Kick-off: narrow-aisle stacker robot

Our warehouse customers move pallets between the floor, low racks and conveyors in aisles too narrow for a forklift. They want a driverless truck that picks up a pallet, lifts it, sets it down and works all shift beside people. We plan 200 a year.

**Load**
- 1400 kg, centred 600 mm from the pallet's near face, lifted 1200 mm in 15 s or less.
- Open-bottom pallets, 1200 deep and 1000 wide. The two entry openings are 330 wide, on either side of a 140 middle block, and 100 high from the floor.
- Racks and conveyors leave the lowest 120 mm above the floor free.
- One million full-load lifts.

**Site**
- Turn a pallet through 90° in a 2.5 m aisle, with 200 mm to spare.
- Pass doors 2.0 m high. Be no wider than the pallet.
- Weigh 560 kg or less with its battery; the upper floors are calculated for that.
- Dry and indoors. Ramps to 5%, floor steps of 5 mm, gaps of 15 mm.

**Work**
- 1 m/s with a full load.
- 48 V. Six hours at a mean draw of 1100 W, then an unattended recharge within 1.5 hours.
- No wires or marks in the floor. Stop within 10 mm of the target.

**Safety and recovery**
- ISO 3691-4, in halls where people walk.
- If the robot dies, one person must be able to isolate it, free it to roll and lower its load without taking off a cover.

**Cost**
- 20,000 euros each to build, with all tooling spread over the first 400 robots.

Processes and suppliers are open. Please come back with a layout, the load calculations, and a plain list of anything that misses these targets.

# The design

**Carrying 1400 kg without a counterweight**

A counterbalanced truck holds the load about 700 mm ahead of its front axle. With ballast 700 mm behind that axle it needs another 1400 kg, against a limit of 560 kg for the whole robot. Straddle legs outside a 1000 mm pallet make the truck wider than the pallet. So the legs lie under the forks and enter the pallet with them. The open-bottom pallets and the free strip under the racks allow this.

The pallet's centre is then 102 mm inside the load axle, and the load presses the drive end down. One steered drive wheel sits 1040 mm ahead of that axle. Turned to 90°, it swings the truck about the middle of the load axle. The nose corner sweeps √(1265² + 360²) = 1315 mm and the pallet's far corner √(498² + 500²) = 706 mm. With 200 mm to spare, that takes an aisle of 2221 mm. Two driven wheels at the load end would have to fit under the forks, where there is no room for a motor.

**Ninety millimetres for wheel, leg and fork**

The opening is 100 high, so the fork's top is set at 90 when lowered. Under it go a roller of 80 and a fork sheet of 6, which leaves 4 mm. Each leg carries 1400 × 938 / 1040 / 2 = 631 kg of the pallet. Two polyurethane rollers on a rocking bogie share this and cross floor gaps one at a time. The bogie rocks 3° each way; a 5 mm step over its 108 mm pitch needs 2.7°.

The leg is solid S355, flame-cut, 60 high and 100 wide at its root. The pallet's stress there is 631 × 9.81 × 875 / 60,000 = 90 MPa. The leg narrows to 46 toward the bogie as the moment falls. A folded box would be lighter, but would need more welds in the most heavily loaded place.

The fork is a channel of 6 mm sheet, 180 × 70. Two plates from the carriage run inside it for 483 mm past the heel. Where they end, the channel alone takes about 1.58 kN m on a section modulus of 15,500 mm³, or 102 MPa.

**Lifting 1200 mm under a 2 m door**

A cylinder that pushed the carriage directly would need 1200 mm of stroke and would stand far above the mast when raised. A ram of 600 mm with two leaf chains over its head doubles the travel, and of all that moves, only the carriage and load rise above the top bar. An electric ball screw needs its own brake, and somebody must crank it down when the robot is dead. A hydraulic ram is held by a valve and lowered by a knob.

With a carriage of about 90 kg, the ram needs 1490 × 9.81 × 2 = 29.2 kN. On a 50 mm bore that is 149 bar, and the relief valve opens at 180. The pump gives about 6 l/min, so the ram rises at 51 mm/s and the full lift takes 12 s. Taken as free at its top and held at the tube's clamp, 913 mm of 35 mm rod buckles at 46 kN, only 1.6 times the load; but the chains pull a leaning head back toward the clamp, which makes that at least 4 × 46 = 184 kN. Each chain carries 7.3 kN and breaks at 44.

The mast is bought rolled profile. Its guide rollers stand 286 mm apart and take 13.7 kN × 668 / 286 / 2 = 16 kN each from the pallet. Side rollers in the same stubs are set from inside the carriage. Two acetal shoes on a rail keep the ram's head square.

**One wheel that drives and steers**

The motor, a 28:1 gearbox and the wheel are bought and turn together in a slewing ring. The rated 125 N m gives 125 / 0.115 = 1087 N at the tyre. Level travel with a full load takes about 400 N. A 5% ramp takes about 1400 N, which is above the rating but under the 2170 N peak, so the motor can climb only for a limited time. The brake holds 10 × 28 / 0.115 = 2430 N.

Scrubbing the loaded tyre round at standstill needs roughly 0.6 × 4700 × 0.075 / 4 = 53 N m. The steering servo gives 235 N m through 215:1, at 83°/s.

The ring and the steering gearbox sit in a milled plate that is screwed to three ledges and never welded. Welding the chassis therefore can't warp the ring's seat or shift the gear centres. Steering stops at ±95°, so the motor leads can lie in a loop like a clock spring, in a walled pan. Slip rings for the motor current would cost more and wear.

**Energy for a shift**

48 V × 138 Ah = 6.6 kWh, and at 1100 W that lasts 6.0 hours. Two brass bars on the nose take 138 A, so a charge takes about an hour. Their contactor closes only at a standstill. The battery slides out to the left on acetal strips, past the electrical plate, which stays in place.

**Seeing, and being stopped**

A lidar on top of the mast looks over low stock, and a wheel encoder fills in between its scans. One safety scanner looks out of the nose and one out of each flank, because the body swings sideways when it turns. A contact edge runs round the bumper. Above travel height, the safety controller limits the speed to 0.3 m/s.

The battery isolator, the brake release and the lowering knob stand on the back of the bulkhead, outside the uprights, where a hand reaches them from beside the body.

**What 200 a year and 20,000 euros allow**

The chassis and the carriage are welded from laser-cut and flame-cut plate, which needs fixtures but no casting patterns. Turned parts come from round stock. The front shroud is vacuum-formed ABS on one single-sided tool; an injection mould nearly a metre tall would not pay back over 400 robots. Folded sheet closes the sides. Only the small lidar pod is injection moulded, in two pieces.

**Building and servicing it**

1. Weld the chassis and the carriage, grind the gussets' weld ends on the legs smooth, and coat both.
2. Fit bogies, castors and scanners.
3. Bolt the drive unit in from below, and its motor from above.
4. Stand the cylinder in the mast and fit the power pack.
5. Lower the carriage in from the top, hang the chains, and close the mast with the top bar.
6. Add the electrical plate, covers, battery and pod.

The power leads are fixed, apart from the steering loop. The carriage's one sensor cable hangs in an energy chain, and the single pressure hose doesn't move.

**Check against the brief**

- Load and lift: met by calculation, 1400 kg to 1200 mm in 12 s. A proof load is still to be tested.
- Pallet entry: met, with 10 mm over the lowered forks and 35 mm between each and the middle block.
- Free strip under racks: met; the legs' tops are at 82 mm.
- One million lifts: shown only for the gussets so far. I estimate a stress range of 96 MPa at the gusset's weld end. At weld class 71, usual for a welded-on plate of this length, that gives 2 million × (71/96)³ = 0.8 million as welded. The weld's ends are therefore ground smooth, usually credited with 1.3 times the stress: 0.8 × 1.3³ = 1.8 million. The legs' welds to the bulkhead, the cylinder seat, the carriage, the chains and the rollers each need their own life sum before release.
- Aisle: met, 2221 mm.
- Height and width: met, 1798 and 855 mm.
- Mass: **missed**. I estimate 640 kg against 560. The solid legs and the rolled mast profile are the cause. Hollow legs would save only part of the 80 kg, since both legs together weigh 69 kg, so can the upper floors be recalculated for 700 kg: 640, 29 for the larger battery below, and 31 for its housing and the estimate's error? Until then the robot must stay off them.
- Speed: met nose first, 1.2 m/s available; forks first the limit is 0.3 m/s.
- Ramps: not shown for long ones, otherwise to be tested. At 5% the motor gives 1400 / 1087 = 1.3 times its rating. How long it can do so without overheating has to be worked out; how long is the customers' longest ramp? If it is too long for that, the motor must be larger. Also, 1400 N needs a grip of at least 0.30 from the 4700 N on the drive wheel, and more where the slope takes weight off it. Above about 5% the bogie reaches its stop and one roller lifts.
- Steps and gaps: **missed** from a standstill, otherwise to be tested. The bogie's 3° covers the 2.7° that a step needs. But to start against a 5 mm step with a full load, the two leading rollers, which carry about 690 kg with the truck's own share, need 690 × 9.81 × 0.55 = 3.7 kN, more than the wheel's peak. So the truck takes steps rolling: at 0.3 m/s it has 2040 × 0.3² / 2 = 92 J, against 690 × 9.81 × 0.005 = 34 J for the rise. After a stop against one, the controller backs it off for a run-up. Where that means backing forks first, it does so only inside the fence that such runs need, and elsewhere calls for help.
- 48 V: met.
- Run time: **missed** over the battery's life. It gives 6.0 hours only when new and run quite empty, and less as it ages. For wear to 80% and a tenth in reserve it must grow to 138 / 0.8 / 0.9 = 192 Ah, which adds about 29 kg and needs more room.
- Recharge: met by rating, about 1 hour. Six hours take 1100 × 6 / 48 = 138 Ah from the larger battery too; only from quite empty would it need 1.4, and more as the charge slows near full.
- Dry indoor use: met; the body is open toward the floor, so wet floors are ruled out.
- No wires or marks in the floor: met, by the lidar.
- Stopping within 10 mm: to be tested. A tall raised load hides part of the lidar's view.
- ISO 3691-4: **missed** forks first, where only a photocell in each fork tip looks ahead, and not over the truck's full width. It needs safety scanners on that side, over the pallet's full width; how they see past a lowered load has to be worked out, and until then forks-first runs must be fenced off. The rest is to be tested. The legs' centres are only 374 mm apart, so sideways stability with a raised load comes first. These scanners hold up release; like the larger battery, they aren't in the model yet.
- Recovery: isolating and lowering are met, with no cover off. Freeing it to roll is to be tested: the brake handle takes an estimated 170 N and must be held out while the robot is moved. If one person can't pull and push at once, the handle needs a lever.
- Cost: not costed. Plate weldments, bought drive units and the formed shroud serve it, but every piece, the assembly and a 400th of the tooling have to be priced against the 20,000 euros.

design.py (build123d, millimetres) builds the pieces and their assembly, and ends with product, the parts list, where each made piece names the folder of its shop programs. Its other words: bodies: what moves as one, the first standing still; joins: how the copies of a body hold; joints: a tree, each at 0 in the pose drawn; stops: copies that meet at the end of a range; couples: gears, screws, belts and cables; rolls: how it runs on the floor; springs: their two ends; cables: drawn only; order: each copy with the way it comes from, and how far; show: about six seconds of the product at work; along: threaded on before the wire is fixed; limbs: a latch, tab or flap that bends as part of its piece; carries: the load of its use; yearly: how many are made in a year; spec: the ratings, loads, sizes and flows of such a product; drives: what moves each axis; tools: tool points with their payload; unit: two parts of one bought reducer or screw. Part 1 of 6:

FILE: design.py
"""Driverless narrow-aisle pallet stacker, 1400 kg to 1200 mm, 48 V. x across, y from the nose to the fork tips, z up."""

import math
from functools import cache

from build123d import *


LENGTH, WIDTH, HEIGHT = 1687, 855, 1798
PAYLOAD, LOAD_CENTRE, LIFT = 1400, 600, 1200
SIDES = (1, -1)
CLEAR = {3: 3.4, 4: 4.5, 5: 5.5, 6: 6.6, 8: 9, 10: 11, 12: 13}  # clearance holes
PITCH = {3: 0.5, 4: 0.7, 5: 0.8, 6: 1, 8: 1.25, 10: 1.5, 12: 1.75, 16: 2}
CLINCH = {4: (5.4, 7.9, 2), 5: (6.4, 8.7, 2), 6: (8.7, 11, 4)}  # self-clinching nuts: hole, body and its height
LEAD_IN = 0.5
EDGE_BREAK = 0.4  # on the cut edges that a hand meets: milled, or dressed by hand before coating where a piece has no program for it; it isn't drawn
WELD_GAP = 0.2

# Body: one plan for skirt and shroud
FRONT_Y, BACK_Y, SIDE_X = 20, 390, 425
CORNER_X, CORNER_R, FLANK_ANGLE = 370, 50, 16.5
FLANK_Y = FRONT_Y + (SIDE_X - CORNER_X) / math.tan(math.radians(FLANK_ANGLE))
BODY_PLAN = [(SIDE_X, BACK_Y), (SIDE_X, FLANK_Y), (CORNER_X, FRONT_Y)]
SKIN, BRACKET_T, BRACKET_H = 3, 2, 50
SKIRT_Z, SKIRT_TOP, SHROUD_Z, BODY_TOP = 97, 340, 342, 1292
BEVEL, BEVEL_R, SEAM_Y = 20, 12, 205
SLOT_TOP, SLOT_Y = 150, 76
BUMPER_Z, BUMPER_TOP, BUMPER_X, BUMPER_Y, EDGE_T, BAND_T = 40, 95, 360, 85, 20, 4  # the contact edge stands 20 proud at the nose and 15 at the corners
FLOOR_HEEL = 25  # the slot's floor widens where it is welded to the bulkhead
LINER_Y, LINER_Z, LINER_TOP, LINER_X, LINER_EAR_X = 84, 55, 165, CORNER_X + 10, 235
COVER_SCREW_Y, COVER_SCREW_Z, SKIRT_SCREW_Z = (224, 372), (385, 590, 1210), (130, 295)  # none stands in the battery's way out
VENT_Y, VENT_Z, VENT_D, VENT_PITCH = 298, 1020, 115, 105
REST_Y, REST_X, REST_Z = 272, 300, 1208  # under the stop buttons
SOCKET_Y, SOCKET_Z, SOCKET_W, SOCKET_H, SOCKET_PITCH = 298, 262, 56, 40, 76  # hand charging socket
POLE_D, POLE_PITCH = 11, 24  # too narrow for a finger

# Face, eyes and deck
FACE_X, GUIDE_TOP, GUIDE_W, GUIDE_T = 250, 1133, 21, 5
FACE_OUTLINE = [(FACE_X, GUIDE_TOP), (222, 755), (168, 694)]
FACE_R, FACE_GAP, FACE_TAB_X, FACE_TAB_W, FACE_TAB_H = 30, 0.5, 120, 60, 8
EYE_X, EYE_Z, EYE_W, EYE_H, EYE_R = 108, 1085, 140, 74, 8
CARRIER_T, CARRIER_X, CARRIER_Z, CARRIER_TOP = 2, 295, 650, 1264
EYE_BOARD, EYE_HOLES, EYE_STANDOFF, BOARD_T = (160, 76), (148, 60), 20, 1.6
STRIP_OUT, STRIP_W, STRIP_T, STRIP_SLOT, STRIP_BRIDGE = 14, 12, 4, 6, 5  # the LED strip behind the light guide
EYE_PLUGS = {"in": (0, -10), "out": (0, 10)}
DECK_T, DECK_R, DECK_FLANGE, DECK_SCREW_Z = 2, 2, 40, 1268
DECK_SCREW_X, SHOULDER_SCREW_X, DECK_SCREW_Y, RIM = 150, (345, 378), (90, 330), 25
BUTTON_Y, BUTTON_PITCH, BUTTONS, BUTTON_D = 140, 45, 8, 19
BUTTON_X = [(k - (BUTTONS - 1) / 2) * BUTTON_PITCH for k in range(BUTTONS)]
GAUGE_AT, STOP_X, STOP_Y, STOP_HOLE = (-30, 235), 360, 310, 22.3
CHARGE_Z, CHARGE_W, CHARGE_H, CHARGE_T = 236, 210, 170, 4
CHARGE_BODY, CHARGE_DEEP = (178, 135), 10  # the block is let into the skirt
BAR_W, BAR_H, BAR_T, BAR_SUNK, BAR_PITCH, BAR_SCREWS = 168, 46, 10, 9, 82, 110  # their faces lie 15 behind the contact edge's
CHARGE_SCREWS = (160, 152)
CONTACT_D, CONTACT_FLANGE, PALM_T = 16, 3, 3
SCANNER_Z, SCANNER_SCREWS, SCANNER_WINDOW, SCANNER_BACK = 72, 40, (98, 132), 29
FLANK_SCANNER_X, FLANK_SCAN_Z, FLANK_SLOT, FLANK_SLOT_Y = 385, 160, (148, 24), 296  # a scanner looks out of each flank; no leg fits between its view and the nose scanner's

# Chassis
BULKHEAD_T, BULKHEAD_Z, BULKHEAD_TOP, BACK_T, WALL_T = 12, 30, 620, 4, 5
BULKHEAD_Y, WALL_X = BACK_Y - BULKHEAD_T, SIDE_X - SKIN - WALL_T
WALL_Y, WALL_TOP = 208, 1268
DOOR_TOP, DOOR_GAP = 1182, 4  # the left wall is open from the bulkhead's top to here, for the battery
PLATE_Z, PLATE_T, PLATE_Y = 320, 20, 70
PLATE_TOP = PLATE_Z + PLATE_T
PLATE_WAYS, PLATE_WAY_D = [(-170, 118), (330, 118), (-318, SOCKET_Y)], 40  # cable holes
LEG_X, LEG_W, LEG_H, LEG_Z, LEG_FROM, LEG_TO = 187, 100, 60, 22, 258, 1150  # solid, and clear of an 8 % crest
LEG_WAIST, LEG_WAIST_Y = 46, (520, 985, 1030)  # it narrows as its moment falls, and widens again for the cheeks
LEG_TOP = LEG_Z + LEG_H
LEG_NOSE, LEG_NOSE_Y = 24, 310  # it runs forward in the lane between drive wheel and castor
GUSSET_T, GUSSET_Y, GUSSET_Z, GUSSET_TOP_Y, LEG_WEB_T, LEG_WEB_Y, GUSSET_TOE, SNIPE = 20, 312, 36, 342, 12, 266, 20, 12
CHEEK_T, CHEEK_FROM, CHEEK_Z, CHEEK_TOP = 12, 1040, 24, 76
AXLE_Y, PIVOT_Z, PIVOT_D, ROLLER_PITCH, ROCK = 1265, 44, 20, 108, 3
BRIDGE_W, BRIDGE_T, BOGIE_T, BOGIE_GAP, BOGIE_Z, BOGIE_TOP, BUSH_FLANGE, PIVOT_FLOAT = 36, 8, 10, 74, 20, 67, 1.5, 1.5
PIVOT_CLIP = (LEG_W + PIVOT_FLOAT) / 2 + CHEEK_T
ROLLER_D, ROLLER_W, ROLLER_BEARING, AXLE_PIN = 80, 70, (20, 47, 14), (4, 36)
SPACER_D, SPACER_T, SPACER_L = 25, 2, ROLLER_W - 2 * ROLLER_BEARING[2]
CASTOR_X, CASTOR_Y, CASTOR_D, CASTOR_H, CASTOR_TRAIL = 292, 205, 125, 155, 38
CASTOR_PLATE, CASTOR_HOLES, CASTOR_FLANGE_T, CASTOR_TRAVEL, CASTOR_BOLT_Y = (100, 85), (80, 60), 15, 10, -62
POST_D, POST_L, POST_SPIGOT, POST_COLLAR, POST_BUSH = 30, 148, 24, 12, (30, 34, 30)
SLEEVE_D, SLEEVE_BORE, SLEEVE_SPIGOT, UPPER_BUSH = 50, 32, 45, -35
SPRING_Z, SPRING_WIRE, SPRING_D, SPRING_COILS, SPRING_FREE = CASTOR_H + CASTOR_FLANGE_T, 8, 70, 9, 196
SPRING_L = PLATE_Z - SPRING_Z  # 900 N on each castor, which leaves the drive wheel over 2500 N
SLEEVE_END = POST_COLLAR + CASTOR_TRAVEL - SPRING_L

# Mast
MAST_X, MAST_TOP = 315, 1602
MAST_D, MAST_W, MAST_WEB, MAST_FLANGE = 135.4, 53, 12.7, 23  # rolled mast profile Standard 3 NbV, track 89.4 +-0.5
GUIDE_ROLLER = (45, 88.4, 30)  # 16.5 kN each at the rated load, 680 MPa on the track
MAST_Y = BACK_Y + MAST_D / 2
CROSS_T, CROSS_H = 15, 110
TOP_T, TOP_X, TOP_Y, TOP_MID_Y, TOP_BACK_Y, TOP_LOBE_X = 20, 388, 360, 418, 499, 240
EAR_W, EAR_L, EAR_AT = 38, 50, (336, 465)
TOP_SCREW_X = (-230, -90, 90, 230)
TOP_SCREWS = [(x, BACK_Y - CROSS_T / 2) for x in TOP_SCREW_X] + [(s * EAR_AT[0], EAR_AT[1]) for s in SIDES]
LUG_X, LUG_Y, LUG_W, LUG_H, LUG_T = 296, 455, 46, 32, 10
DUCT_W, DUCT_D, DUCT_T, DUCT_Z, DUCT_TOP = 25, 40, 2, 1235, 1555
SADDLE_X, SADDLE_Z, SADDLE_HOLE = 2, 1390, 6.5  # a push-in saddle, to which the leads in the duct are tied
DUCT_X, DUCT_Y = -MAST_X - DUCT_W / 2, BACK_Y + 5 + DUCT_D / 2
GROMMET_AT, GROMMET_D = (DUCT_X - 2, 1190), 24
GUARD_X, GUARD_T, GUARD_TOP_SCREW = 256, 3, 1508

# Lidar pod
POD_Z, POD_TOP, POD_WALL, POD_FLOOR, POD_DRAFT = 1654, 1739, 3, 3.5, 1
POD_X, POD_FRONT, POD_FRONT_R, POD_WAIST, POD_TAIL = 160, 128, 380, 222, (52, 306)
LID_LIP, LID_EDGE, LID_RISE, LID_SLOPE, LID_LAP, LID_SCREW = 5, 5, 13, 20, 2, (110, 195)
LIDAR_Y, LIDAR_D, LIDAR_SCREWS, WELL_D = 260, 72, 36, 90
LID_INSIDE_R, LID_OUTSIDE_R = POD_WALL / 2, 1.5 * POD_WALL  # where the lid's wall turns a corner
POD_GATE, GATE_RELIEF = (0, -55), 12  # the shell's sprue, from the lidar's axis, and the hole in the arm that clears its stub
ARM_W, ARM_T, ARM_FROM, ARM_KNEES, ARM_SCREW = 120, 5, 145, (318, 372), (40, 402)
CAMERA_Y, CAMERA_SCREWS = 163, 60
ANTENNA_AT, ANTENNA_STUD, ANTENNA_STUD_L = (38, 200), 10, 18  # inside the plastic shell, on the steel arm

# Drive and steering
STEER_Y, WHEEL_D, WHEEL_W, WHEEL_BOLTS, WHEEL_PCD = 225, 230, 75, 5, 76
AXLE_Z, LAY_X, CASE_Z, CASE_TOP = WHEEL_D / 2, 75, 236, 277
BEVEL_RATIO, HELICAL_RATIO, PLANET_RATIO = 7, 4, 35
MODULE, GEAR_TEETH, PINION_TEETH, GEAR_H, BACKLASH = 2, 123, 20, 20, 0.1
PINION_X = -MODULE * (GEAR_TEETH + PINION_TEETH) / 2
PINION_BORE, PINION_H, PINION_KEY, KEYWAY_DEEP, GEAR_RELIEF, GEAR_HUB_UNDER = 16, 24, 5, 2.3, 2, 11.5
SLEW_BORE, SLEW_D, SLEW_H, SLEW_RACE, SLEW_WAY, SLEW_RECESS = 90, 210, 25, 147.5, 158, 2
SLEW_INNER_PCD, SLEW_OUTER_PCD, SLEW_SCREWS = 112, 187, 12
SLEW_TOP, SLEW_SEAT = PLATE_Z + SLEW_RECESS, SLEW_D + 0.1
SLEW_Z, SLEW_PHASE = SLEW_TOP - SLEW_H, 180 / SLEW_SCREWS
ADAPTER_D, ADAPTER_H, ADAPTER_SINK = 148, 36, 13
MOTOR_Z, MOTOR_D, MOTOR_L, MOTOR_PCD, MOTOR_PILOT, MOTOR_SHAFT = SLEW_TOP + ADAPTER_H, 108, 142, 130, 95, 19
BRAKE_D, BRAKE_H, BRAKE_PCD, ENCODER_PCD = 128, 48, 112, 60
PLANET_PILOT, PLANET_PCD, PLANET_L, SERVO_L, SERVO_PCD = 60, 100, 95, 105, 70
PEG_R, PEG_D, PEG_L, PEG_OUT = 112, 8, 24, 10  # the peg meets the steering stops
ZERO_R, ZERO_GAP, FLAG_T, FLAG_W, FLAG_SCREWS, SENSOR_L = 139, 1.5, 2, 14, 28, 50  # the flag marks zero, outside the gear and the slewing ring
STEER_LOCK, STEER_STOP_W, STEER_STOP_T, STEER_STOP_NOSE, STEER_STOP_Z = 95, 38, 15, 16, SLEW_Z + 1
HUB_R, HUB_GAP, LOBE_W, LOBE_SCREWS, GEARBOX_LOBE = 118, 1, 44, 22, (190, 100)  # the steering plate lies in the drive plate, on three ledges
LEDGE, LEDGES = (28, 80, 15), [(55, 136), (-55, 136), (180, 208)]  # each at an angle and a radius
BRAKE_SCREWS, TRAY_D, TRAY_T = 30, 250, 2  # the angle of the first screw; the leads' loop lies on the tray
BUNDLE_D, CLIP_RISE, CLIP_SCREW, CLIP_T, CLIP_W = 20, 12, 24, 2, 12  # the P-clips at the ends of that loop
TRAY_Z = MOTOR_Z + MOTOR_L + BRAKE_H
LOOP_Z = TRAY_Z + TRAY_T + CLIP_RISE
PAN_HALF, PAN_WALL, PAN_LAP, PAN_GAP, PAN_BACK, PAN_WALL_END = 178, 36, 10, 2, 150, 115  # the fixed pan round the tray; its sizes are from the steering axis
PAN_Z, PAN_POST_D, PAN_POSTS = TRAY_Z - PAN_GAP - TRAY_T, 12, [(s * 164, y) for s in SIDES for y in (-140, 110)]

# Lift
RAM_Y, SEAT_Z, SEAT_T, SPIGOT_D = 450, 32, 35, 24  # the seat's welds lie about the legs' neutral axis
BORE, TUBE_D, ROD_D, STROKE = 50, 60, 35, LIFT // 2
FOOT_Z, FOOT_H, FOOT_PLUG, PORT_Z, PORT_FLAT, WELD_BEVEL = SEAT_Z + SEAT_T, 48, 22, 25, 27, 3.5
PORT_D, PORT_PITCH = 16.66, 1.337  # G3/8
PISTON_BODY, STOP_TUBE, BUSH_Z = 46, 35, 24  # at full stroke 90 lie between guide band and rod bush
TUBE_Z, PISTON_H, ROD_L = FOOT_Z + FOOT_H, PISTON_BODY + STOP_TUBE, 705
ROD_PILOT, TOMMY_HOLE = (20, 8), (8, 32)  # diameter and depth; diameter and distance from the top
GLAND_D, GLAND_H, GLAND_FLANGE, GLAND_PILOT, GLAND_THREAD, GLAND_PITCH, GLAND_THREAD_L, ROD_BUSH = 70, 54, 12, 22, 54, 1.5, 24, (ROD_D, 39, 30)
GLAND_CORE, GLAND_SEAT = round(GLAND_THREAD - 1.082 * GLAND_PITCH, 1), BORE + 1
PISTON_Z = TUBE_Z + FOOT_PLUG
GLAND_Z = PISTON_Z + PISTON_H + STROKE
TUBE_L = GLAND_Z + GLAND_H - TUBE_Z
SEAL_AT, SEAL_H, SEAL_GROOVE, BAND_AT, BAND_W = 8, 7.3, 8, 22, 15
HEAD_D, HEAD_POCKET, HEAD_SEAT = 56, 13, 20
SHEAVE_Z = PISTON_Z + PISTON_H + ROD_L + HEAD_POCKET
SHEAVE_X, SHEAVE_W, SHEAVE_D, SHEAVE_BEARING, BEARING_X = 64, 34, 100, (30, 62, 23.8), 68
CHAIN_X, CHAIN_R, CHAIN_D, CHAIN_GROOVE = 80, 45, 12, 23.5
KEEPER_X, KEEPER_T, KEEPER_GAP, KEEPER_SCREW_X, KEEPER_SPACER = 100, 5, 4, 40, (6.4, 12, 30)
KEEPER_SEAT = SHEAVE_D / 2 + KEEPER_GAP - KEEPER_SPACER[2]
KEEPER_Z, TONGUE_W, TONGUE_Y = SHEAVE_Z + SHEAVE_D / 2 + KEEPER_GAP, 70, BACK_Y + 15
RAIL_T, RAIL_D, RAIL_Z, SHOE, SHOE_PLAY, SHOE_SCREWS = 8, 12, BULKHEAD_TOP, (30, 26, 10), 0.3, 14  # the ram head's guide
RAIL_L, SHOE_X, SHOE_Z = STROKE + SHOE[1] + 4, (RAIL_T + SHOE[0]) / 2 + SHOE_PLAY, RAIL_Z + SHOE[1] / 2 + 2
SHOE_HOLES = [(s * SHOE_X + t * SHOE_SCREWS / 2, SHOE_Z) for s in SIDES for t in SIDES]
BLOCK_Z, BLOCK_T, BLOCK_X, CLAMP_SCREW_X, CLAMP_EAR = 590, 20, 96, 43, 20
ANCHOR_SHANK, ANCHOR_HEAD, ANCHOR_D, ANCHOR_BELOW = 70, 32, 24, 20
# Clevis for the inner link of a leaf chain LH0844, ISO 4347: it ends less than half the 12.7 pitch past its pin
ANCHOR_PAST, ANCHOR_SLOT, ANCHOR_SLOT_W, ANCHOR_FINGER, ANCHOR_PIN_D, ANCHOR_HOLE = 6, 14, 4.4, 3.9, 5.09, 5.2
HOSE_X, HOSE_Z, HOSE_R, HOSE_WAY, LEAD_WAY = 95, 515, 100, 32, 20  # a DN6 hose, EN 853 1SN, bends to 100
HOSE_WAY_Z = round(HOSE_Z - HOSE_R + math.sqrt(HOSE_R**2 - (BACK_Y - BULKHEAD_T / 2 - RAM_Y + HOSE_R)**2))
PACK_X, PACK_Y, PACK_Z, PACK_SCREWS = 350, 306, 528, [(-8, s * 17) for s in SIDES]
# For a dead truck three controls stand on the bulkhead's back, outside the uprights, where a hand reaches them from beside the body
LOWERING_X, LOWERING_D, ISOLATOR_AT, ISOLATOR_D, ISOLATOR_SCREWS, RELEASE_AT, RELEASE_TRAVEL = 34, 20, (-360, 500), 38, (64, 64), (-360, 400), 20
PACK_MOTOR_SCREWS, PUMP_SCREWS, TANK_SCREWS = (96, 96), (50, 44), (96, 128)
PACK_BORE, TANG_T, TANG_L, COUPLING_D, COUPLING_L = 32, 5, 9, 24, 24
WIRE_Y, REEL_Z, REEL_SCREWS, REEL_HOLE_Z = 425, 215, 84, 365

# Carriage
FORK_L, FORK_W, FORK_H, FORK_TOP, FORK_X, FORK_T, FORK_R = 1150, 180, 70, 90, 195, 6, 8
HEEL_Y, TIP_L, TIP_W, NOSE_T, NOSE_H, NOSE_RUN = LENGTH - FORK_L, 112, 84, 5, 48, 40
HEEL_R, FORK_FROM, FORK_MITRE = 25, 53, 160  # the heel is a radius in the plates; the channel is welded on well past it
APRON_T, APRON_TOP, APRON_SLOT = 12, 500, 40
APRON_Y = HEEL_Y - APRON_T
CARRIAGE_X, CARRIAGE_T, CARRIAGE_Y, CARRIAGE_TOP = 240, 20, 414, MAST_TOP - LIFT
RIB_X, RIB_T, RIB_Y, RIB_TOP = FORK_X - FORK_W / 2 + FORK_T + FORK_R, 15, 455, 310
LIMB_Z, LIMB_KNEE, LIMB_END, LIMB_WAY = 24, 620, 1020, (511, 211)
CONDUIT_D, CONDUIT_T, CONDUIT_Y, CONDUIT_L = 8, 1, 545, 960
TIE_X, TIE_W, TIE_T, UPPER_TIE_Y = (CARRIAGE_X + RIB_X + RIB_T) / 2, CARRIAGE_X - RIB_X - RIB_T, 10, 415
WEB_T, WEB_WINDOW, WEB_WAY_Z, WEB_WAY_D = 5, 56, 270, 16
YOKE_Z, YOKE_T = 110, 20
GUIDE_Z, STUB_D, STUB_COLLAR, STUB_END, STUB_BORE, STUB_FLOOR = (68, 354), 45, 2.5, 4.5, 36, 5
SIDE_ROLLER, SIDE_PLAY, HOLDER_Z, HOLDER_SCREW = (10, 28, 20), 0.3, 6, 12  # 2.4 kN and 560 MPa on the web with the rated load 50 off centre
SIDE_ROLLER_Z = MAST_X - MAST_WEB - SIDE_PLAY - SIDE_ROLLER[1] / 2 - CARRIAGE_X - CARRIAGE_T
FLAP_X, FLAP_TOP, FLAP_KNEE, FLAP_Z, FLAP_OUT, FLAP_T = 200, 305, 270, 115, 50, 0.8
PALLET_STOP_X, PALLET_STOP_Z, PALLET_STOP_H, PALLET_STOP_OUT, PALLET_SENSOR_OUT = 222, 100, 50, HEEL_R + 1, 19  # the stops keep the pallet off the heels
FLAP_SCREWS, PALLET_SWITCH, JUNCTION_Z, JUNCTION_SCREWS = [(x, 288) for x in (-160, 0, 160)], (-TIE_X, 140), 220, 72
# The low sensor sees its vane up to travel height, the high one the toe of a carriage side over the top 10
TOE_Y, TOE_H, LIMIT_GAP, TRAVEL_HEIGHT, VANE_W, VANE_T, VANE_PAST = 402, 21, 2, 160, 24, 5, 10
LOW_LIMIT, HIGH_LIMIT = (-TIE_X, 365), (CARRIAGE_X + CARRIAGE_T / 2, LIMB_Z + TOE_H + LIFT - 10)
TRAIL_X, TRAIL_R, TRAIL_Z, TRAIL_LOW, TRAIL_SCREWS, TRAIL_END_L, TRAIL_WAY_Z = -222, 48, (1180, 215), 170, 44, 28, 1232  # the energy chain: its fixed end, then its moving one
TRAIL_OUT, TRAIL_FIXED_X, LEAD_D = (RIB_Y - BACK_Y) / 2, TRAIL_X + 2 * TRAIL_R, 6

# Battery and electrics
SHELF_X, SHELF_Y, SHELF_TOP, SHELF_T, SHELF_FLANGE, SHELF_SCREW_Z = 280, 200, BULKHEAD_TOP, 4, 48, 588
SHELF_SCREW_X = (-230, -120, 120, 230)
SLIDE_L, SLIDE_W, SLIDE_T, SLIDE_Y, SLIDE_SCREW_X = 540, 30, 4, (236, 352), (-260, 0, 260)  # the battery slides on two strips
SLIDE_SCREWS = [(x, y) for y in SLIDE_Y for x in SLIDE_SCREW_X]
BATTERY_Z = SHELF_TOP + SLIDE_T
BATTERY, BATTERY_SCREWS = (500, 180, 530), [(s * 200, z) for z in (680, 1090) for s in SIDES]
PANEL_T, PANEL_X, PANEL_Z, PANEL_TOP = 6, 280, 572, 1215
PANEL_Y, STAY_AT, STAY_D = SHELF_Y - PANEL_T, (200, 1198), 16
PANEL_SCREWS = [(s * STAY_AT[0], z) for z in (SHELF_SCREW_Z, STAY_AT[1]) for s in SIDES]
UNITS = {  # width, height and depth, and where each stands on the cooling plate
    "drive": ((160, 150, 55), [(0, 720)]),
    "pump": ((160, 150, 55), [(190, 720)]),
    "servo": ((100, 150, 45), [(-170, 720)]),
    "contactor": ((64, 76, 65), [(-130, 935)]),
    "charger": ((100, 76, 65), [(-225, 935)]),
    "fuses": ((170, 76, 42), [(40, 935)]),
    "converter": ((110, 90, 45), [(215, 935)]),
    "computer": ((150, 120, 55), [(-195, 1110)]),
    "safety": ((104, 120, 70), [(156, 1110)]),
    "radio": ((56, 90, 30), [(245, 1095)]),
}
UNIT_EAR, PLUG_L, PLUG_OUT = 6, 16, 26
IO_AT, IO_BOARD, IO_STANDOFF = (0, 1110), (190, 110), 10
IO_HOLES = [(x, s * y) for x, y in ((-90, 50), (0, 37), (90, 50)) for s in SIDES]
IO_PLUG_PITCH, IO_PLUG_Y = 20, 46
IO_PLUGS = [(None, "computer", "zero", "left eye", "speaker", "buttons", "right eye", "high limit"), ("charge", None, "height", "valves", "gauge", "fan", "safety", "supply")]
SAFETY_PORTS = [("left stop", "carriage", "reset", "right stop"), ("board", "interlock", "low limit", "right scanner"), ("coil", "angle", "speed", "brake"), ("mirror", "edge", "scanner", "sto"), ("charge mirror", "charge coil", "left scanner")]
PORTS = {  # on each unit: across, up, and the side that the plug is on
    "drive": {"plus": (0, 0, "top"), "minus": (40, 0, "top"), "motor": (-22, 0, "bottom"), "feedback": (0, 0, "bottom"), "can in": (-55, 35, "front"), "can out": (55, 35, "front"),
              "sto in": (55, 12, "front"), "sto out": (-55, 12, "front"), "encoder out": (20, 48, "front")},
    "pump": {"plus": (-25, 0, "top"), "minus": (25, 0, "top"), "motor": (0, 0, "bottom"), "can in": (-55, 35, "front"), "can out": (55, 35, "front"), "sto in": (0, 48, "front"), "sto out": (-55, 12, "front")},
    "servo": {"supply": (0, 0, "top"), "motor": (-23, 0, "bottom"), "feedback": (27, 0, "bottom"), "can in": (-25, 35, "front"), "can out": (25, 35, "front"), "sto in": (25, 12, "front"), "encoder out": (0, 48, "front")},
    "contactor": {"in": (0, 0, "top"), "out": (0, 0, "bottom"), "coil": (0, 10, "front"), "mirror": (0, -10, "front")},
    "charger": {"plus in": (22, 0, "top"), "minus in": (-22, 0, "top"), "plus out": (22, 0, "bottom"), "minus out": (-22, 0, "bottom"), "coil plus": (22, 16, "front"), "coil minus": (-22, 0, "front"), "mirror": (22, -16, "front")},
    "fuses": {"plus": (-55, 0, "top"), "minus": (0, 0, "top"), "charge": (45, 0, "top"), "steering": (-65, 0, "bottom"), "traction plus": (-40, 0, "bottom"), "traction minus": (0, 0, "bottom"), "pump plus": (35, 0, "bottom"), "pump minus": (60, 0, "bottom")},
    "converter": {"in": (25, 20, "front"), "out": (-25, 20, "front")},
    "computer": {"lidar": (-50, 30, "front"), "camera": (-10, 30, "front"), "radio": (40, 30, "front"), "scanner": (-50, -30, "front"), "can": (-10, -30, "front"), "board": (40, -30, "front")},
    "safety": {name: (24 * column - 36, 40 - 20 * row, "front") for row, names in enumerate(SAFETY_PORTS) for column, name in enumerate(names)},
    "radio": {"data": (0, 10, "front"), "antenna": (10, 26, "front")},
}
BATTERY_PORTS = {"minus": (40, 490), "plus": (70, 460), "charge": (100, 430), "socket plus": (80, 130), "socket minus": (96, 100), "key": (150, 490), "logic": (150, 260), "data": (150, 200),
                 "enable": (20, 60), "pilot": (125, 60)}  # on its left side: from its back, from its foot

X, Y, Z = (1, 0, 0), (0, 1, 0), (0, 0, 1)
LEFT, FRONT, DOWN = (-1, 0, 0), (0, -1, 0), (0, 0, -1)
BASE = (Align.CENTER, Align.CENTER, Align.MIN)


def seat(at, way=Z):
    """The place whose z points along way."""
    return Location(Plane(at, x_dir=Y if abs(way[0]) else X, z_dir=way))


def grid(across, up):
    return [(a * across / 2, b * up / 2) for b in SIDES for a in SIDES]


def ring_of(pcd, count, start=0):
    return [(pcd / 2 * math.cos(math.radians(start + 360 * k / count)), pcd / 2 * math.sin(math.radians(start + 360 * k / count))) for k in range(count)]


def both(half):
    """A symmetric outline from its right half."""
    return [*half, *[(-x, y) for x, y in reversed(half)]]


def parallel(path, by):
    """The open path that runs to the right of the given one."""
    ways = [(Vector(b) - Vector(a)).normalized() for a, b in zip(path, path[1:])]
    sides = [Vector(w.Y, -w.X) for w in ways]
    mitres = [sides[0], *[(a + b) / (1 + a.dot(b)) for a, b in zip(sides, sides[1:])], sides[-1]]
    return [(x + by * m.X, y + by * m.Y) for (x, y), m in zip(path, mitres)]


def outline(points, radii=(), plane=Plane.XY):
    """A polygon, each corner rounded by its radius."""
    with BuildSketch() as sketch:
        Polygon(*points, align=None)
        for point, radius in zip(points, radii):
            if radius:
                fillet(sketch.vertices().sort_by_distance(point)[0], radius)
    face = sketch.face()
    return plane * (face if face.normal_at().Z > 0 else -face)


def folded(path, thickness, radii, plane=Plane.XY):
    """The section of a bent sheet that lies to the right of path, with the inner radius of each bend."""
    rights = [(Vector(b) - Vector(a)).cross(Vector(c) - Vector(b)).Z < 0 for a, b, c in zip(path, path[1:], path[2:])]
    near = [0, *[r + thickness * right for r, right in zip(radii, rights)], 0]
    far = [0, *[r + thickness * (not right) for r, right in zip(radii, rights)], 0]
    return outline([*path, *parallel(path, thickness)[::-1]], near + far[::-1], plane)


def half_section(*steps):
    """The half section of a turned piece from (diameter, z) corners."""
    return outline([(d / 2, z) for d, z in steps], plane=Plane.XZ)


def block(x, y, z, radius=0, mode=Mode.ADD):
    """A box between two x, two y and two z, its upright edges rounded."""
    corners = [(x[0], y[0]), (x[1], y[0]), (x[1], y[1]), (x[0], y[1])]
    extrude(outline(corners, [radius] * 4, Plane.XY.offset(z[0])), amount=z[1] - z[0], mode=mode)


def boss(d, length, *points, way=Z, mode=Mode.ADD):
    """Round bars that start at points and run along way."""
    with Locations(*[seat(p, way) for p in points or [(0, 0, 0)]]):
        Cylinder(d / 2, length, align=BASE, mode=mode)


def drill(d, depth, *points, way=DOWN):
    boss(d, depth, *points, way=way, mode=Mode.SUBTRACT)


def sink(size, *points, way=DOWN):
    """Countersinks for ISO 10642 heads."""
    with Locations(*[seat(p, way) for p in points]):
        Cone(1.125 * size, 0, 1.125 * size, align=BASE, mode=Mode.SUBTRACT)


def holes(d, *points):
    with Locations(*points):
        Circle(d / 2, mode=Mode.SUBTRACT)


def plug(at, way, d=13):
    """A keyed socket with its plug."""
    with Locations(seat(at, way)):
        Cylinder(d / 2 + 1.5, 5, align=BASE)
        Cylinder(d / 2, PLUG_L, align=BASE)
        with Locations((d / 2, 0, 0)):
            Box(2, 2, PLUG_L - 5, align=BASE)


def at_z(points, z):
    return [(x, y, z) for x, y in points]


def at_y(points, y):
    return [(x, y, z) for x, z in points]


# ---- Chassis: one weldment, powder-coated as a whole

ISOLATOR_HOLES = [(ISOLATOR_AT[0] + a, ISOLATOR_AT[1] + b) for a, b in grid(*ISOLATOR_SCREWS)[::3]]
FLANK_SCANNER_HOLES = [(s * FLANK_SCANNER_X + t * SCANNER_SCREWS / 2, FLANK_SCAN_Z + s * (SCANNER_Z - sum(SCANNER_WINDOW) / 2)) for s in SIDES for t in SIDES]  # the left scanner hangs upside down


def make_bulkhead():
    with BuildPart() as plate:
        with BuildSketch(Plane.XZ):
            Polygon(*both([(WALL_X, BULKHEAD_Z), (WALL_X, BULKHEAD_TOP)]), align=None)
            with Locations(*[(s * LEG_X, LEG_Z) for s in SIDES]):
                Rectangle(LEG_W + WELD_GAP, 2 * LEG_H, mode=Mode.SUBTRACT)
            holes(HOSE_WAY, (HOSE_X, HOSE_WAY_Z))
            holes(LEAD_WAY, (TIE_X, REEL_HOLE_Z))
            holes(CLEAR[10], *[(PACK_X + x, PACK_Z + z) for x, z in PACK_SCREWS])
            holes(LOWERING_D + 4, (PACK_X + LOWERING_X, PACK_Z))
            holes(ISOLATOR_D + 2, ISOLATOR_AT)
            holes(5, *ISOLATOR_HOLES)
            holes(CLEAR[5], *FLANK_SCANNER_HOLES)
            holes(8, *[(x, SHELF_SCREW_Z) for x in SHELF_SCREW_X])
            holes(6, (0, LOOP_Z - CLIP_SCREW))
            holes(5, *[(TIE_X + s * REEL_SCREWS / 2, REEL_Z) for s in SIDES])
            holes(12, LOW_LIMIT, RELEASE_AT)
        extrude(amount=-BULKHEAD_T)
    return plate.part


def make_back_panel():
    top = BODY_TOP - SKIN
    with BuildPart() as plate:
        with BuildSketch(Plane.XZ):
            Polygon(*both([(WALL_X, BULKHEAD_TOP), (WALL_X, top - 17), (WALL_X - 17, top)]), align=None)
            holes(CLEAR[8], *BATTERY_SCREWS)
            holes(CLEAR[6], *[(s * STAY_AT[0], STAY_AT[1]) for s in SIDES])
            holes(CLEAR[5], *[(s * x, DECK_SCREW_Z) for x in (DECK_SCREW_X, *SHOULDER_SCREW_X) for s in SIDES])
            holes(12, HIGH_LIMIT)
            holes(4, *[(TRAIL_FIXED_X, TRAIL_Z[0] + s * TRAIL_SCREWS / 2) for s in SIDES])
            holes(GROMMET_D, GROMMET_AT, (TRAIL_FIXED_X, TRAIL_WAY_Z))
        extrude(amount=-BACK_T)
    return plate.part


def wall_sketch(low, high):
    """A side wall between two heights, with the holes for the covers' screws."""
    with BuildSketch() as wall:
        add(outline([(WALL_Y, low), (BACK_Y, low), (BACK_Y, high), (WALL_Y, high)], [5, 0, 0, 5]))
        holes(CLEAR[5], *[(COVER_SCREW_Y[0], z) for z in COVER_SCREW_Z])
        holes(4, *[(COVER_SCREW_Y[1], z) for z in COVER_SCREW_Z], *[(y, z) for y in COVER_SCREW_Y for z in SKIRT_SCREW_Z])
        flank_slot()
    return wall.sketch


def flank_slot():
    with Locations((FLANK_SLOT_Y, FLANK_SCAN_Z)):
        RectangleRounded(*FLANK_SLOT, 4, mode=Mode.SUBTRACT)


def vent():
    holes(VENT_D, (VENT_Y, VENT_Z))
    holes(4, *[(VENT_Y + a, VENT_Z + b) for a, b in grid(VENT_PITCH, VENT_PITCH)])


def hand_hole(z, height):
    with Locations((VENT_Y, z)):
        RectangleRounded(100, height, 30, mode=Mode.SUBTRACT)


def make_side_wall():  # on the right
    with BuildPart() as plate:
        with BuildSketch(Plane.YZ):
            add(wall_sketch(SKIRT_Z, WALL_TOP))
            vent()
            hand_hole(650, 500)
        extrude(amount=WALL_T / 2, both=True)
    return plate.part


def make_left_wall():  # its top edge is the sill over which the battery slides out
    socket_screws = [(SOCKET_Y + s * SOCKET_PITCH / 2, SOCKET_Z) for s in SIDES]
    with BuildPart() as plate:
        with BuildSketch(Plane.YZ):
            add(wall_sketch(SKIRT_Z, SHELF_TOP))
            holes(CLEAR[4], *socket_screws)
            with Locations((SOCKET_Y, SOCKET_Z)):
                RectangleRounded(SOCKET_W + 2, SOCKET_H + 2, 4, mode=Mode.SUBTRACT)
            hand_hole(470, 180)
        extrude(amount=WALL_T / 2, both=True)
        sink(4, *[(-WALL_T / 2, y, z) for y, z in socket_screws], way=X)
    return plate.part


def make_wall_head():  # the left wall above the battery's opening
    with BuildPart() as plate:
        extrude(Plane.YZ * wall_sketch(DOOR_TOP, WALL_TOP), amount=WALL_T / 2, both=True)
    return plate.part


def make_shoulder_rest():  # takes the blow on a stop button
    top = BODY_TOP - DECK_T
    with BuildPart() as plate:
        extrude(outline([(WALL_X, REST_Z), (WALL_X, WALL_TOP), (WALL_X - BEVEL, top), (REST_X, top), (REST_X, top - 16)], [0, 0, 3, 3, 6], Plane.XZ), amount=WALL_T / 2, both=True)
    return plate.part


LEDGE_AT = [Rot(0, 0, angle) * Pos(radius, 0) for angle, radius in LEDGES]
LEDGE_SCREWS = [tuple((at * Pos(0, s * LOBE_SCREWS / 2)).position)[:2] for at in LEDGE_AT for s in SIDES]


def steering_plan(grown):
    """The steering plate's outline: a hub with a lobe over each ledge, and a wide one for the gearbox."""
    lobes = [(angle, radius + LEDGE[0] / 2, LOBE_W) for angle, radius in LEDGES] + [(180, *GEARBOX_LOBE)]
    with BuildSketch() as plan:
        Circle(HUB_R + grown)
        for angle, reach, width in lobes:
            with Locations(Rot(0, 0, angle)):
                Rectangle(reach + grown, width + 2 * grown, align=(Align.MIN, Align.CENTER))
        fillet(plan.vertices().filter_by(lambda corner: abs(corner.Y) > 1), 6)
    return plan.face()


def make_drive_plate():  # its origin is on the steering axis
    half = [(WALL_X, BULKHEAD_Y), (WALL_X, WALL_Y), (CORNER_X, PLATE_Y), (55, PLATE_Y), (55, FRONT_Y + SKIN)]
    radii = [0, 0, 20, 15, 8]
    with BuildPart() as plate:
        with BuildSketch():
            add(outline([(x, y - STEER_Y) for x, y in both(half)], radii + radii[::-1]))
            add(steering_plan(HUB_GAP), mode=Mode.SUBTRACT)
            holes(12, (ZERO_R, 0))
            holes(PLATE_WAY_D, *[(x, y - STEER_Y) for x, y in PLATE_WAYS])
            holes(SLEEVE_SPIGOT, *[(s * CASTOR_X, CASTOR_Y - STEER_Y) for s in SIDES])
            holes(CLEAR[10], *[(s * CASTOR_X, CASTOR_Y + CASTOR_BOLT_Y - STEER_Y) for s in SIDES])
        extrude(amount=PLATE_T)
    return plate.part


def make_plate_ledge():
    with BuildPart() as ledge:
        with BuildSketch():
            RectangleRounded(*LEDGE[:2], 4)
            holes(10, *[(0, s * LOBE_SCREWS / 2) for s in SIDES])
        extrude(amount=LEDGE[2])
    return ledge.part


def make_steering_plate():  # it is never welded, and is held at three places, so that the chassis can't warp the ring's seat or the gears' centres
    with BuildPart() as plate:
        with BuildSketch():
            add(steering_plan(0))
            holes(SLEW_WAY, (0, 0))
            holes(CLEAR[8], *ring_of(SLEW_OUTER_PCD, SLEW_SCREWS, SLEW_PHASE))
            holes(PLANET_PILOT, (PINION_X, 0))
            holes(6, *[(PINION_X + x, y) for x, y in ring_of(PLANET_PCD, 4, 45)])
            holes(CLEAR[10], *LEDGE_SCREWS)
        extrude(amount=PLATE_T)
        drill(SLEW_SEAT, SLEW_RECESS, way=Z)
    return plate.part


def make_steering_stop():  # its nose reaches in to the peg, under the steering plate
    high, nose = PLATE_Z - STEER_STOP_Z, STEER_STOP_NOSE
    with BuildPart() as stop:
        extrude(outline([(0, 0), (STEER_STOP_W, 0), (STEER_STOP_W, high), (nose, high), (nose, nose), (0, nose - 3)], [0, 0, 0, 0, 4], Plane.XZ), amount=STEER_STOP_T / 2, both=True)
    return stop.part


def brace(foot_y, foot_z, thickness):
    """A plate from the leg up to the drive plate; it narrows as its moment falls."""
    corners = [(foot_y, foot_z), (BULKHEAD_Y, foot_z), (BULKHEAD_Y, PLATE_Z - SNIPE), (BULKHEAD_Y - SNIPE, PLATE_Z), (GUSSET_TOP_Y, PLATE_Z), (foot_y, LEG_TOP + GUSSET_TOE)]
    with BuildPart() as plate:
        extrude(outline(corners, [0, 0, 0, 0, 0, 30], Plane.YZ), amount=thickness / 2, both=True)
    return plate.part


def make_gusset():  # on the leg's outer side, in front of the upright; about 95 MPa at its weld's end for each rated pallet
    return brace(GUSSET_Y, GUSSET_Z, GUSSET_T)


def make_leg_web():  # stands on the leg's nose
    return brace(LEG_WEB_Y, LEG_TOP, LEG_WEB_T)


def make_pan_post():
    with BuildPart() as post:
        boss(PAN_POST_D, PAN_Z - PLATE_TOP)
        drill(5, 12, (0, 0, PAN_Z - PLATE_TOP))
    return post.part


def make_ram_rail():  # it ends under the mast guard
    with BuildPart() as rail:
        Box(RAIL_T, RAIL_D, RAIL_L, align=BASE)
    return rail.part


def box_tube(w, h, wall, length):
    with BuildPart() as tube:
        with BuildSketch():
            RectangleRounded(w, h, 2 * wall)
            RectangleRounded(w - 2 * wall, h - 2 * wall, wall, mode=Mode.SUBTRACT)
        extrude(amount=length)
    return tube.part


def make_leg():  # flame-cut plate, 90 MPa at its root for each rated pallet
    start, waist, end = LEG_WAIST_Y
    half, radii = [(LEG_NOSE / 2, LEG_FROM), (LEG_W / 2, LEG_NOSE_Y), (LEG_W / 2, start), (LEG_WAIST / 2, waist), (LEG_W / 2, end), (LEG_W / 2, LEG_TO)], [0, 0, 0, 60, 10, 0]
    with BuildPart() as leg:
        extrude(outline(both(half), radii + radii[::-1]), amount=LEG_H)
    return leg.part


def make_cheek():  # its origin is on the bogie's pivot
    low, high, front = CHEEK_Z - PIVOT_Z, CHEEK_TOP - PIVOT_Z, CHEEK_FROM - AXLE_Y
    with BuildPart() as plate:
        with BuildSketch(Plane.YZ):
            add(outline([(front, -6), (front + 90, low), (34, low), (34, high), (front + 90, high), (front, 18)], [4, 30, 16, 10, 30, 4]))
            holes(PIVOT_D, (0, 0))
        extrude(amount=CHEEK_T / 2, both=True)
    return plate.part


def make_bridge():  # ties the cheeks and stops the bogie
    with BuildPart() as plate:
        Box(LEG_W, BRIDGE_W, BRIDGE_T, align=BASE)
    return plate.part


def make_castor_guide():  # z = 0 under the drive plate; it is welded at its top, away from the bushes
    spigot, (_, bush, length) = SLEEVE_SPIGOT - 2 * WELD_GAP, POST_BUSH
    with BuildPart() as guide:
        revolve(half_section((bush + 1, SLEEVE_END), (SLEEVE_D - 2, SLEEVE_END), (SLEEVE_D, SLEEVE_END + 1), (SLEEVE_D, 0), (spigot, 0), (spigot, PLATE_T - 2), (spigot - 4, PLATE_T), (bush + 1, PLATE_T),
                             (bush + 1, UPPER_BUSH + length + 1), (bush, UPPER_BUSH + length), (bush, UPPER_BUSH), (SLEEVE_BORE, UPPER_BUSH), (SLEEVE_BORE, SLEEVE_END + length), (bush, SLEEVE_END + length), (bush, SLEEVE_END + 1)))
    return guide.part


def make_cylinder_seat():  # its origin is on the cylinder's axis; about 80 MPa at its welds' ends for each rated pallet
    inner, front = LEG_X - LEG_W / 2, BACK_Y - RAM_Y
    with BuildPart() as plate:
        with BuildSketch():
            add(outline(both([(inner, front), (inner, -2), (55, -2), (45, 42)]), [0, 0, 12, 20, 20, 12, 0, 0]))
            holes(SPIGOT_D + 0.5, (0, 0))
        extrude(amount=SEAT_T)
    return plate.part


def make_anchor_block():  # holds the chains' fixed ends and the cylinder's tube
    front, face = BACK_Y - RAM_Y, -1
    with BuildPart() as plate:
        with BuildSketch():
            add(outline(both([(BLOCK_X, front), (BLOCK_X, -26), (CLAMP_SCREW_X + 13, face)]), [0, 10, 0, 0, 10, 0]))
            holes(TUBE_D, (0, 0))
            holes(CLEAR[12], *[(s * CHAIN_X, -CHAIN_R) for s in SIDES])
        extrude(amount=BLOCK_T)
        drill(8, 22, *[(s * CLAMP_SCREW_X, face, BLOCK_T / 2) for s in SIDES], way=FRONT)
    return plate.part


def bumper_path(inset, end=BULKHEAD_Y):
    return parallel(both([(WIDTH / 2, end), (WIDTH / 2, BUMPER_Y), (BUMPER_X, 0)]), inset)


def make_bumper_band():
    height = BUMPER_TOP - BAND_T - BUMPER_Z
    with BuildPart() as band:
        extrude(folded(bumper_path(EDGE_T), BAND_T, [6] * 4), amount=height)
        drill(14, BAND_T, (PLATE_WAYS[0][0], EDGE_T, SCANNER_Z - BUMPER_Z), way=Y)
    return band.part


def make_slot_floor():
    rim_x = WIDTH / 2 - 30
    inside = [(rim_x - FLOOR_HEEL, BULKHEAD_Y), (rim_x, BULKHEAD_Y - FLOOR_HEEL), (rim_x, 135), (LINER_X, 110), (LINER_X, LINER_Y)]
    notch = [(32, LINER_Y), (32, EDGE_T + BAND_T + 2)]
    with BuildPart() as plate:
        extrude(outline([*bumper_path(EDGE_T + 0.1), *both(inside)[:-len(inside) - 1:-1], *both(notch)[::-1], *inside[::-1]], [0, 10, 10, 10, 10]), amount=BAND_T)
    return plate.part


def make_slot_roof():  # keeps hands from the steering gear
    flank = (CORNER_X + (LINER_Y - FRONT_Y) * math.tan(math.radians(FLANK_ANGLE)), LINER_Y)
    (x, _), corner, *_ = parallel(both([flank, BODY_PLAN[2]]), SKIN + 2)
    with BuildPart() as plate:
        extrude(outline(both([(x - 1, LINER_Y), corner]), [0, CORNER_R - SKIN, CORNER_R - SKIN]), amount=BAND_T)
    return plate.part


def make_slot_liner():
    ears = [(LINER_EAR_X + 25, LINER_TOP), (LINER_EAR_X + 25, PLATE_Z), (LINER_EAR_X - 25, PLATE_Z), (LINER_EAR_X - 25, LINER_TOP)]
    with BuildPart() as plate:
        with BuildSketch(Plane.XZ):
            add(outline(both([(LINER_X - 15, LINER_Z), (LINER_X - 1, BUMPER_TOP - 10), (LINER_X - 1, LINER_TOP), *ears]), [5, 5, 5, 10, 0, 0, 10, 10, 0, 0, 10, 5, 5, 5]))
            holes(CLEAR[5], *[(s * SCANNER_SCREWS / 2, SCANNER_Z) for s in SIDES])
            with Locations((PLATE_WAYS[0][0] + 12, SCANNER_Z)):
                SlotOverall(60, 20, mode=Mode.SUBTRACT)
        extrude(amount=-BAND_T)
    return plate.part


# ---- Mast


def make_upright():
    with BuildPart() as channel:
        with BuildSketch():
            Rectangle(MAST_D, MAST_W, align=(Align.CENTER, Align.MIN))
            with Locations((0, MAST_WEB)):
                Rectangle(MAST_D - 2 * MAST_FLANGE, MAST_W, align=(Align.CENTER, Align.MIN), mode=Mode.SUBTRACT)
        extrude(amount=MAST_TOP - BULKHEAD_Z)
    return channel.part


def make_cross_plate():  # its origin is on its top edge
    with BuildPart() as plate:
        with BuildSketch(Plane.XZ):
            add(outline(both([(MAST_X, 0), (MAST_X, -CROSS_H)]), [0, 4, 4, 0]))
        extrude(amount=CROSS_T)
        drill(8, 22, *[(x, -CROSS_T / 2, 0) for x in TOP_SCREW_X])
        drill(5, 10.5, *[(s * DECK_SCREW_X, 0, GUARD_TOP_SCREW - MAST_TOP) for s in SIDES], way=FRONT)
    return plate.part


def make_mast_ear():
    with BuildPart() as ear:
        with BuildSketch():
            add(outline([(0, -EAR_L / 2), (EAR_W, -EAR_L / 2), (EAR_W, EAR_L / 2), (0, EAR_L / 2)], [0, 15, 15, 0]))
            holes(8, (EAR_AT[0] - MAST_X, 0))
        extrude(amount=TOP_T)
    return ear.part


def make_cable_duct():
    with BuildPart() as duct:
        add(box_tube(DUCT_W, DUCT_D, DUCT_T, DUCT_TOP - DUCT_Z))
        drill(SADDLE_HOLE, DUCT_T, (SADDLE_X, -DUCT_D / 2, SADDLE_Z - DUCT_Z), way=Y)
    return duct.part


def make_top_bar():
    half = [(TOP_LOBE_X, TOP_MID_Y), (TOP_LOBE_X, TOP_BACK_Y), (TOP_X, TOP_BACK_Y), (TOP_X, TOP_Y + 35), (MAST_X, TOP_Y)]
    radii = [15, 10, 45, 50, 80]
    with BuildPart() as bar:
        with BuildSketch():
            add(outline(both(half), radii + radii[::-1]))
            holes(CLEAR[8], *TOP_SCREWS)
            holes(6, *[(s * ARM_SCREW[0], ARM_SCREW[1]) for s in SIDES])
        extrude(amount=TOP_T)
        sink(8, *at_z(TOP_SCREWS, TOP_T))
    return bar.part

def make_lifting_lug():
    with BuildPart() as lug:
        with BuildSketch(Plane.XZ):
            add(outline(both([(LUG_W / 2, 0), (LUG_W / 2, LUG_H)]), [0, 8, 8, 0]))
            holes(15, (0, LUG_H / 2))
        extrude(amount=-LUG_T)
    return lug.part


def make_mast_guard():
    with BuildPart() as pane:
        with BuildSketch(Plane.XZ):
            add(outline(both([(GUARD_X, DECK_SCREW_Z - 16), (GUARD_X, GUARD_TOP_SCREW + 16)]), [8] * 4))
            holes(CLEAR[6], *[(s * DECK_SCREW_X, z) for s in SIDES for z in (DECK_SCREW_Z, GUARD_TOP_SCREW)])
        extrude(amount=-GUARD_T)
    return pane.part


# ---- Running gear


def make_bogie_plate():
    low, high, end, axle = BOGIE_Z - PIVOT_Z, BOGIE_TOP - PIVOT_Z, ROLLER_PITCH / 2 + 22, ROLLER_D / 2 - PIVOT_Z
    with BuildPart() as plate:
        with BuildSketch(Plane.YZ):
            add(outline(both([(end, low), (end, axle + 20), (30, high)]), [16, 16, 40, 40, 16, 16]))
            holes(PIVOT_D + 3, (0, 0))
            holes(ROLLER_BEARING[0], *[(s * ROLLER_PITCH / 2, axle) for s in SIDES])
        extrude(amount=BOGIE_T / 2, both=True)
        drill(AXLE_PIN[0], high - low, *[(0, s * ROLLER_PITCH / 2, low) for s in SIDES], way=Z)
    return plate.part


def make_roller_axle():  # it slides through plates and bearings, and comes out once its two spring pins are driven out
    d, half = ROLLER_BEARING[0] - 0.03, BOGIE_GAP / 2 + BOGIE_T
    with BuildPart() as axle:
        revolve(half_section((0, -half), (d - 1, -half), (d, LEAD_IN - half), (d, half - LEAD_IN), (d - 1, half), (0, half)))
        drill(AXLE_PIN[0], d, *[(0, -d / 2, s * (half - BOGIE_T / 2)) for s in SIDES], way=Y)
    return axle.part


def make_bearing_spacer():  # between a roller's two inner rings
    with BuildPart() as tube:
        boss(SPACER_D, SPACER_L)
        drill(SPACER_D - 2 * SPACER_T, SPACER_L, way=Z)
    return tube.part


def make_pivot_pin():
    d, groove, clip = PIVOT_D - 0.04, 19, PIVOT_CLIP  # grooves for DIN 471 20 x 1.2
    end = [(d, clip), (groove, clip), (groove, clip + 1.3), (d, clip + 1.3), (d, clip + 3.5), (d - 1, clip + 4), (0, clip + 4)]
    with BuildPart() as pin:
        revolve(half_section(*end, *[(a, -z) for a, z in reversed(end)]))
    return pin.part


def make_castor_flange():
    x, y = CASTOR_PLATE[0] / 2 + 3, CASTOR_PLATE[1] / 2 + 1.5
    with BuildPart() as plate:
        with BuildSketch():
            add(outline(both([(x, y), (x, -y), (12, CASTOR_BOLT_Y - 15)]), [8, 8, 12, 12, 8, 8]))
            holes(POST_SPIGOT + 2 * WELD_GAP, (0, 0))
            holes(8, *grid(*CASTOR_HOLES))
            holes(10, (0, CASTOR_BOLT_Y))
        extrude(amount=CASTOR_FLANGE_T)
    return plate.part


POST_OUTLINE = [(POST_SPIGOT - 4, -10), (POST_SPIGOT, -8), (POST_SPIGOT, 0), (SLEEVE_D, 0), (SLEEVE_D, POST_COLLAR), (POST_D - 0.04, POST_COLLAR), (POST_D - 0.04, POST_L - 2), (POST_D - 2, POST_L)]


def make_castor_post():  # z = 0 on the flange, to which it is plug-welded from below
    with BuildPart() as post:
        revolve(half_section((0, -10), *POST_OUTLINE, (4, POST_L), (0, POST_L - 3.5)))  # with a centre hole
    return post.part


def make_castor_spring():  # its coils are drawn as a tube
    with BuildPart() as spring:
        boss(SPRING_D, SPRING_L)
        drill(SPRING_D - 2 * SPRING_WIRE, SPRING_L, way=Z)
    return spring.part


# ---- Steering


def toothed(teeth):
    """An involute spur gear, 20 degrees, with a tooth on +x."""
    pitch, angle = MODULE * teeth / 2, math.radians(20)
    base, tip, root = pitch * math.cos(angle), pitch + MODULE, pitch - 1.25 * MODULE
    start = max(base, root)

    def flank(radius, tooth, side):
        rolled = math.acos(min(base / radius, 1))
        turn = 2 * math.pi * tooth / teeth + side * ((math.pi * MODULE / 2 - BACKLASH) / (2 * pitch) + math.tan(angle) - angle - math.tan(rolled) + rolled)
        return radius * math.cos(turn), radius * math.sin(turn)

    with BuildSketch() as gear:
        with BuildLine():
            for k in range(teeth):
                for side in SIDES:
                    ThreePointArc(flank(start, k, side), flank((start + tip) / 2, k, side), flank(tip, k, side))
                    if start > root:
                        Line(flank(root, k, side), flank(start, k, side))
                Line(flank(tip, k, -1), flank(tip, k, 1))
                Line(flank(root, k, 1), flank(root, k + 1, -1))
        make_face()
    return gear.sketch


def make_steering_gear():
    face = GEAR_H - GEAR_RELIEF  # only the hub touches the slewing ring
    with BuildPart() as gear:
        extrude(toothed(GEAR_TEETH), amount=face)
        boss(SLEW_RACE - GEAR_HUB_UNDER, GEAR_H)
        revolve(half_section((0, 0), (SLEW_BORE + 1, 0), (SLEW_BORE, LEAD_IN), (SLEW_BORE, GEAR_H - LEAD_IN), (SLEW_BORE + 1, GEAR_H), (0, GEAR_H)), mode=Mode.SUBTRACT)
        drill(CLEAR[8], GEAR_H, *at_z(ring_of(SLEW_INNER_PCD, SLEW_SCREWS), GEAR_H))
        drill(PEG_D - 0.02, face, (PEG_R, 0, face))
        drill(3, 8, *[(PEG_R, s * FLAG_SCREWS / 2, face) for s in SIDES])
    return gear.part


def make_zero_flag():  # its origin is on the peg, which it straddles
    out, wide, gap = ZERO_R + FLAG_W / 2 - PEG_R, FLAG_SCREWS / 2 + 6, PEG_D / 2 + 0.5
    half = [(gap, gap), (-6, gap), (-6, wide), (6, wide), (14, FLAG_W / 2), (out, FLAG_W / 2)]
    screws = [(0, s * FLAG_SCREWS / 2, FLAG_T) for s in SIDES]
    with BuildPart() as flag:
        extrude(outline([*half, *[(x, -y) for x, y in reversed(half)]], [2, 1, 2, 3, 5, 2, 2, 5, 3, 2, 1, 2]), amount=FLAG_T)
        drill(CLEAR[3], FLAG_T, *screws)
        sink(3, *screws)
    return flag.part


def make_lead_tray():  # it turns with the motor; the leads go down through its slot
    with BuildPart() as tray:
        with BuildSketch():
            Circle(TRAY_D / 2)
            holes(ENCODER_PCD + 14, (0, 0))
            holes(CLEAR[6], *ring_of(BRAKE_PCD, 3, BRAKE_SCREWS))
            with Locations((MOTOR_PLUG[0], MOTOR_PLUG[1] - 12)):
                SlotOverall(98, 26, rotation=90, mode=Mode.SUBTRACT)
        extrude(amount=TRAY_T)
    return tray.part


def make_lead_pan():  # it stands still, reaches in under the tray's rim, and walls the loop in; z = 0 on its underside, which is up as it is folded
    bend = 2 * TRAY_T
    flat = PAN_HALF - bend
    with BuildPart() as pan:
        with BuildSketch():
            add(outline(both([(flat, PAN_BACK), (flat, -flat)]), [6, 0, 0, 6]))
            holes(TRAY_D - 2 * PAN_LAP, (0, 0))
            holes(CLEAR[5], *PAN_POSTS)
            with Locations((0, PAN_BACK)):  # it passes the fixed clip
                RectangleRounded(CLIP_W + 6, 4 * CLIP_RISE, 3, mode=Mode.SUBTRACT)
        extrude(amount=-TRAY_T)
        flange([(4 - flat, -PAN_HALF), (flat - 4, -PAN_HALF)], Y, TRAY_T, TRAY_T, PAN_WALL)
        for s in SIDES:
            flange([(s * PAN_HALF, 4 - flat), (s * PAN_HALF, PAN_WALL_END)], (-s, 0, 0), TRAY_T, TRAY_T, PAN_WALL)
    return pan.part


def make_steering_pinion():
    with BuildPart() as pinion:
        extrude(toothed(PINION_TEETH), amount=PINION_H)
        revolve(half_section((0, 0), (PINION_BORE + 1, 0), (PINION_BORE, LEAD_IN), (PINION_BORE, PINION_H - LEAD_IN), (PINION_BORE + 1, PINION_H), (0, PINION_H)), mode=Mode.SUBTRACT)
        block((0, PINION_BORE / 2 + KEYWAY_DEEP), (-PINION_KEY / 2, PINION_KEY / 2), (0, PINION_H), mode=Mode.SUBTRACT)  # DIN 6885
    return pinion.part


def make_motor_adapter():
    pilot, land, bore, recess = SLEW_BORE - 0.04, SLEW_RACE - GEAR_HUB_UNDER, 50, ADAPTER_H - 4
    with BuildPart() as ring:
        revolve(half_section((bore, -8), (pilot - 2, -8), (pilot, -7), (pilot, 0), (land, 0), (land, 6), (ADAPTER_D - 2, 6), (ADAPTER_D, 7), (ADAPTER_D, ADAPTER_H - 1), (ADAPTER_D - 2, ADAPTER_H),
                             (MOTOR_PILOT + 1, ADAPTER_H), (MOTOR_PILOT, ADAPTER_H - LEAD_IN), (MOTOR_PILOT, recess), (bore, recess)))
        screws = at_z(ring_of(SLEW_INNER_PCD, SLEW_SCREWS), ADAPTER_H)
        drill(CLEAR[8], ADAPTER_H, *screws)
        drill(14, ADAPTER_SINK, *screws)
        drill(8, 18, *at_z(ring_of(MOTOR_PCD, 4, 45), ADAPTER_H))
    return ring.part
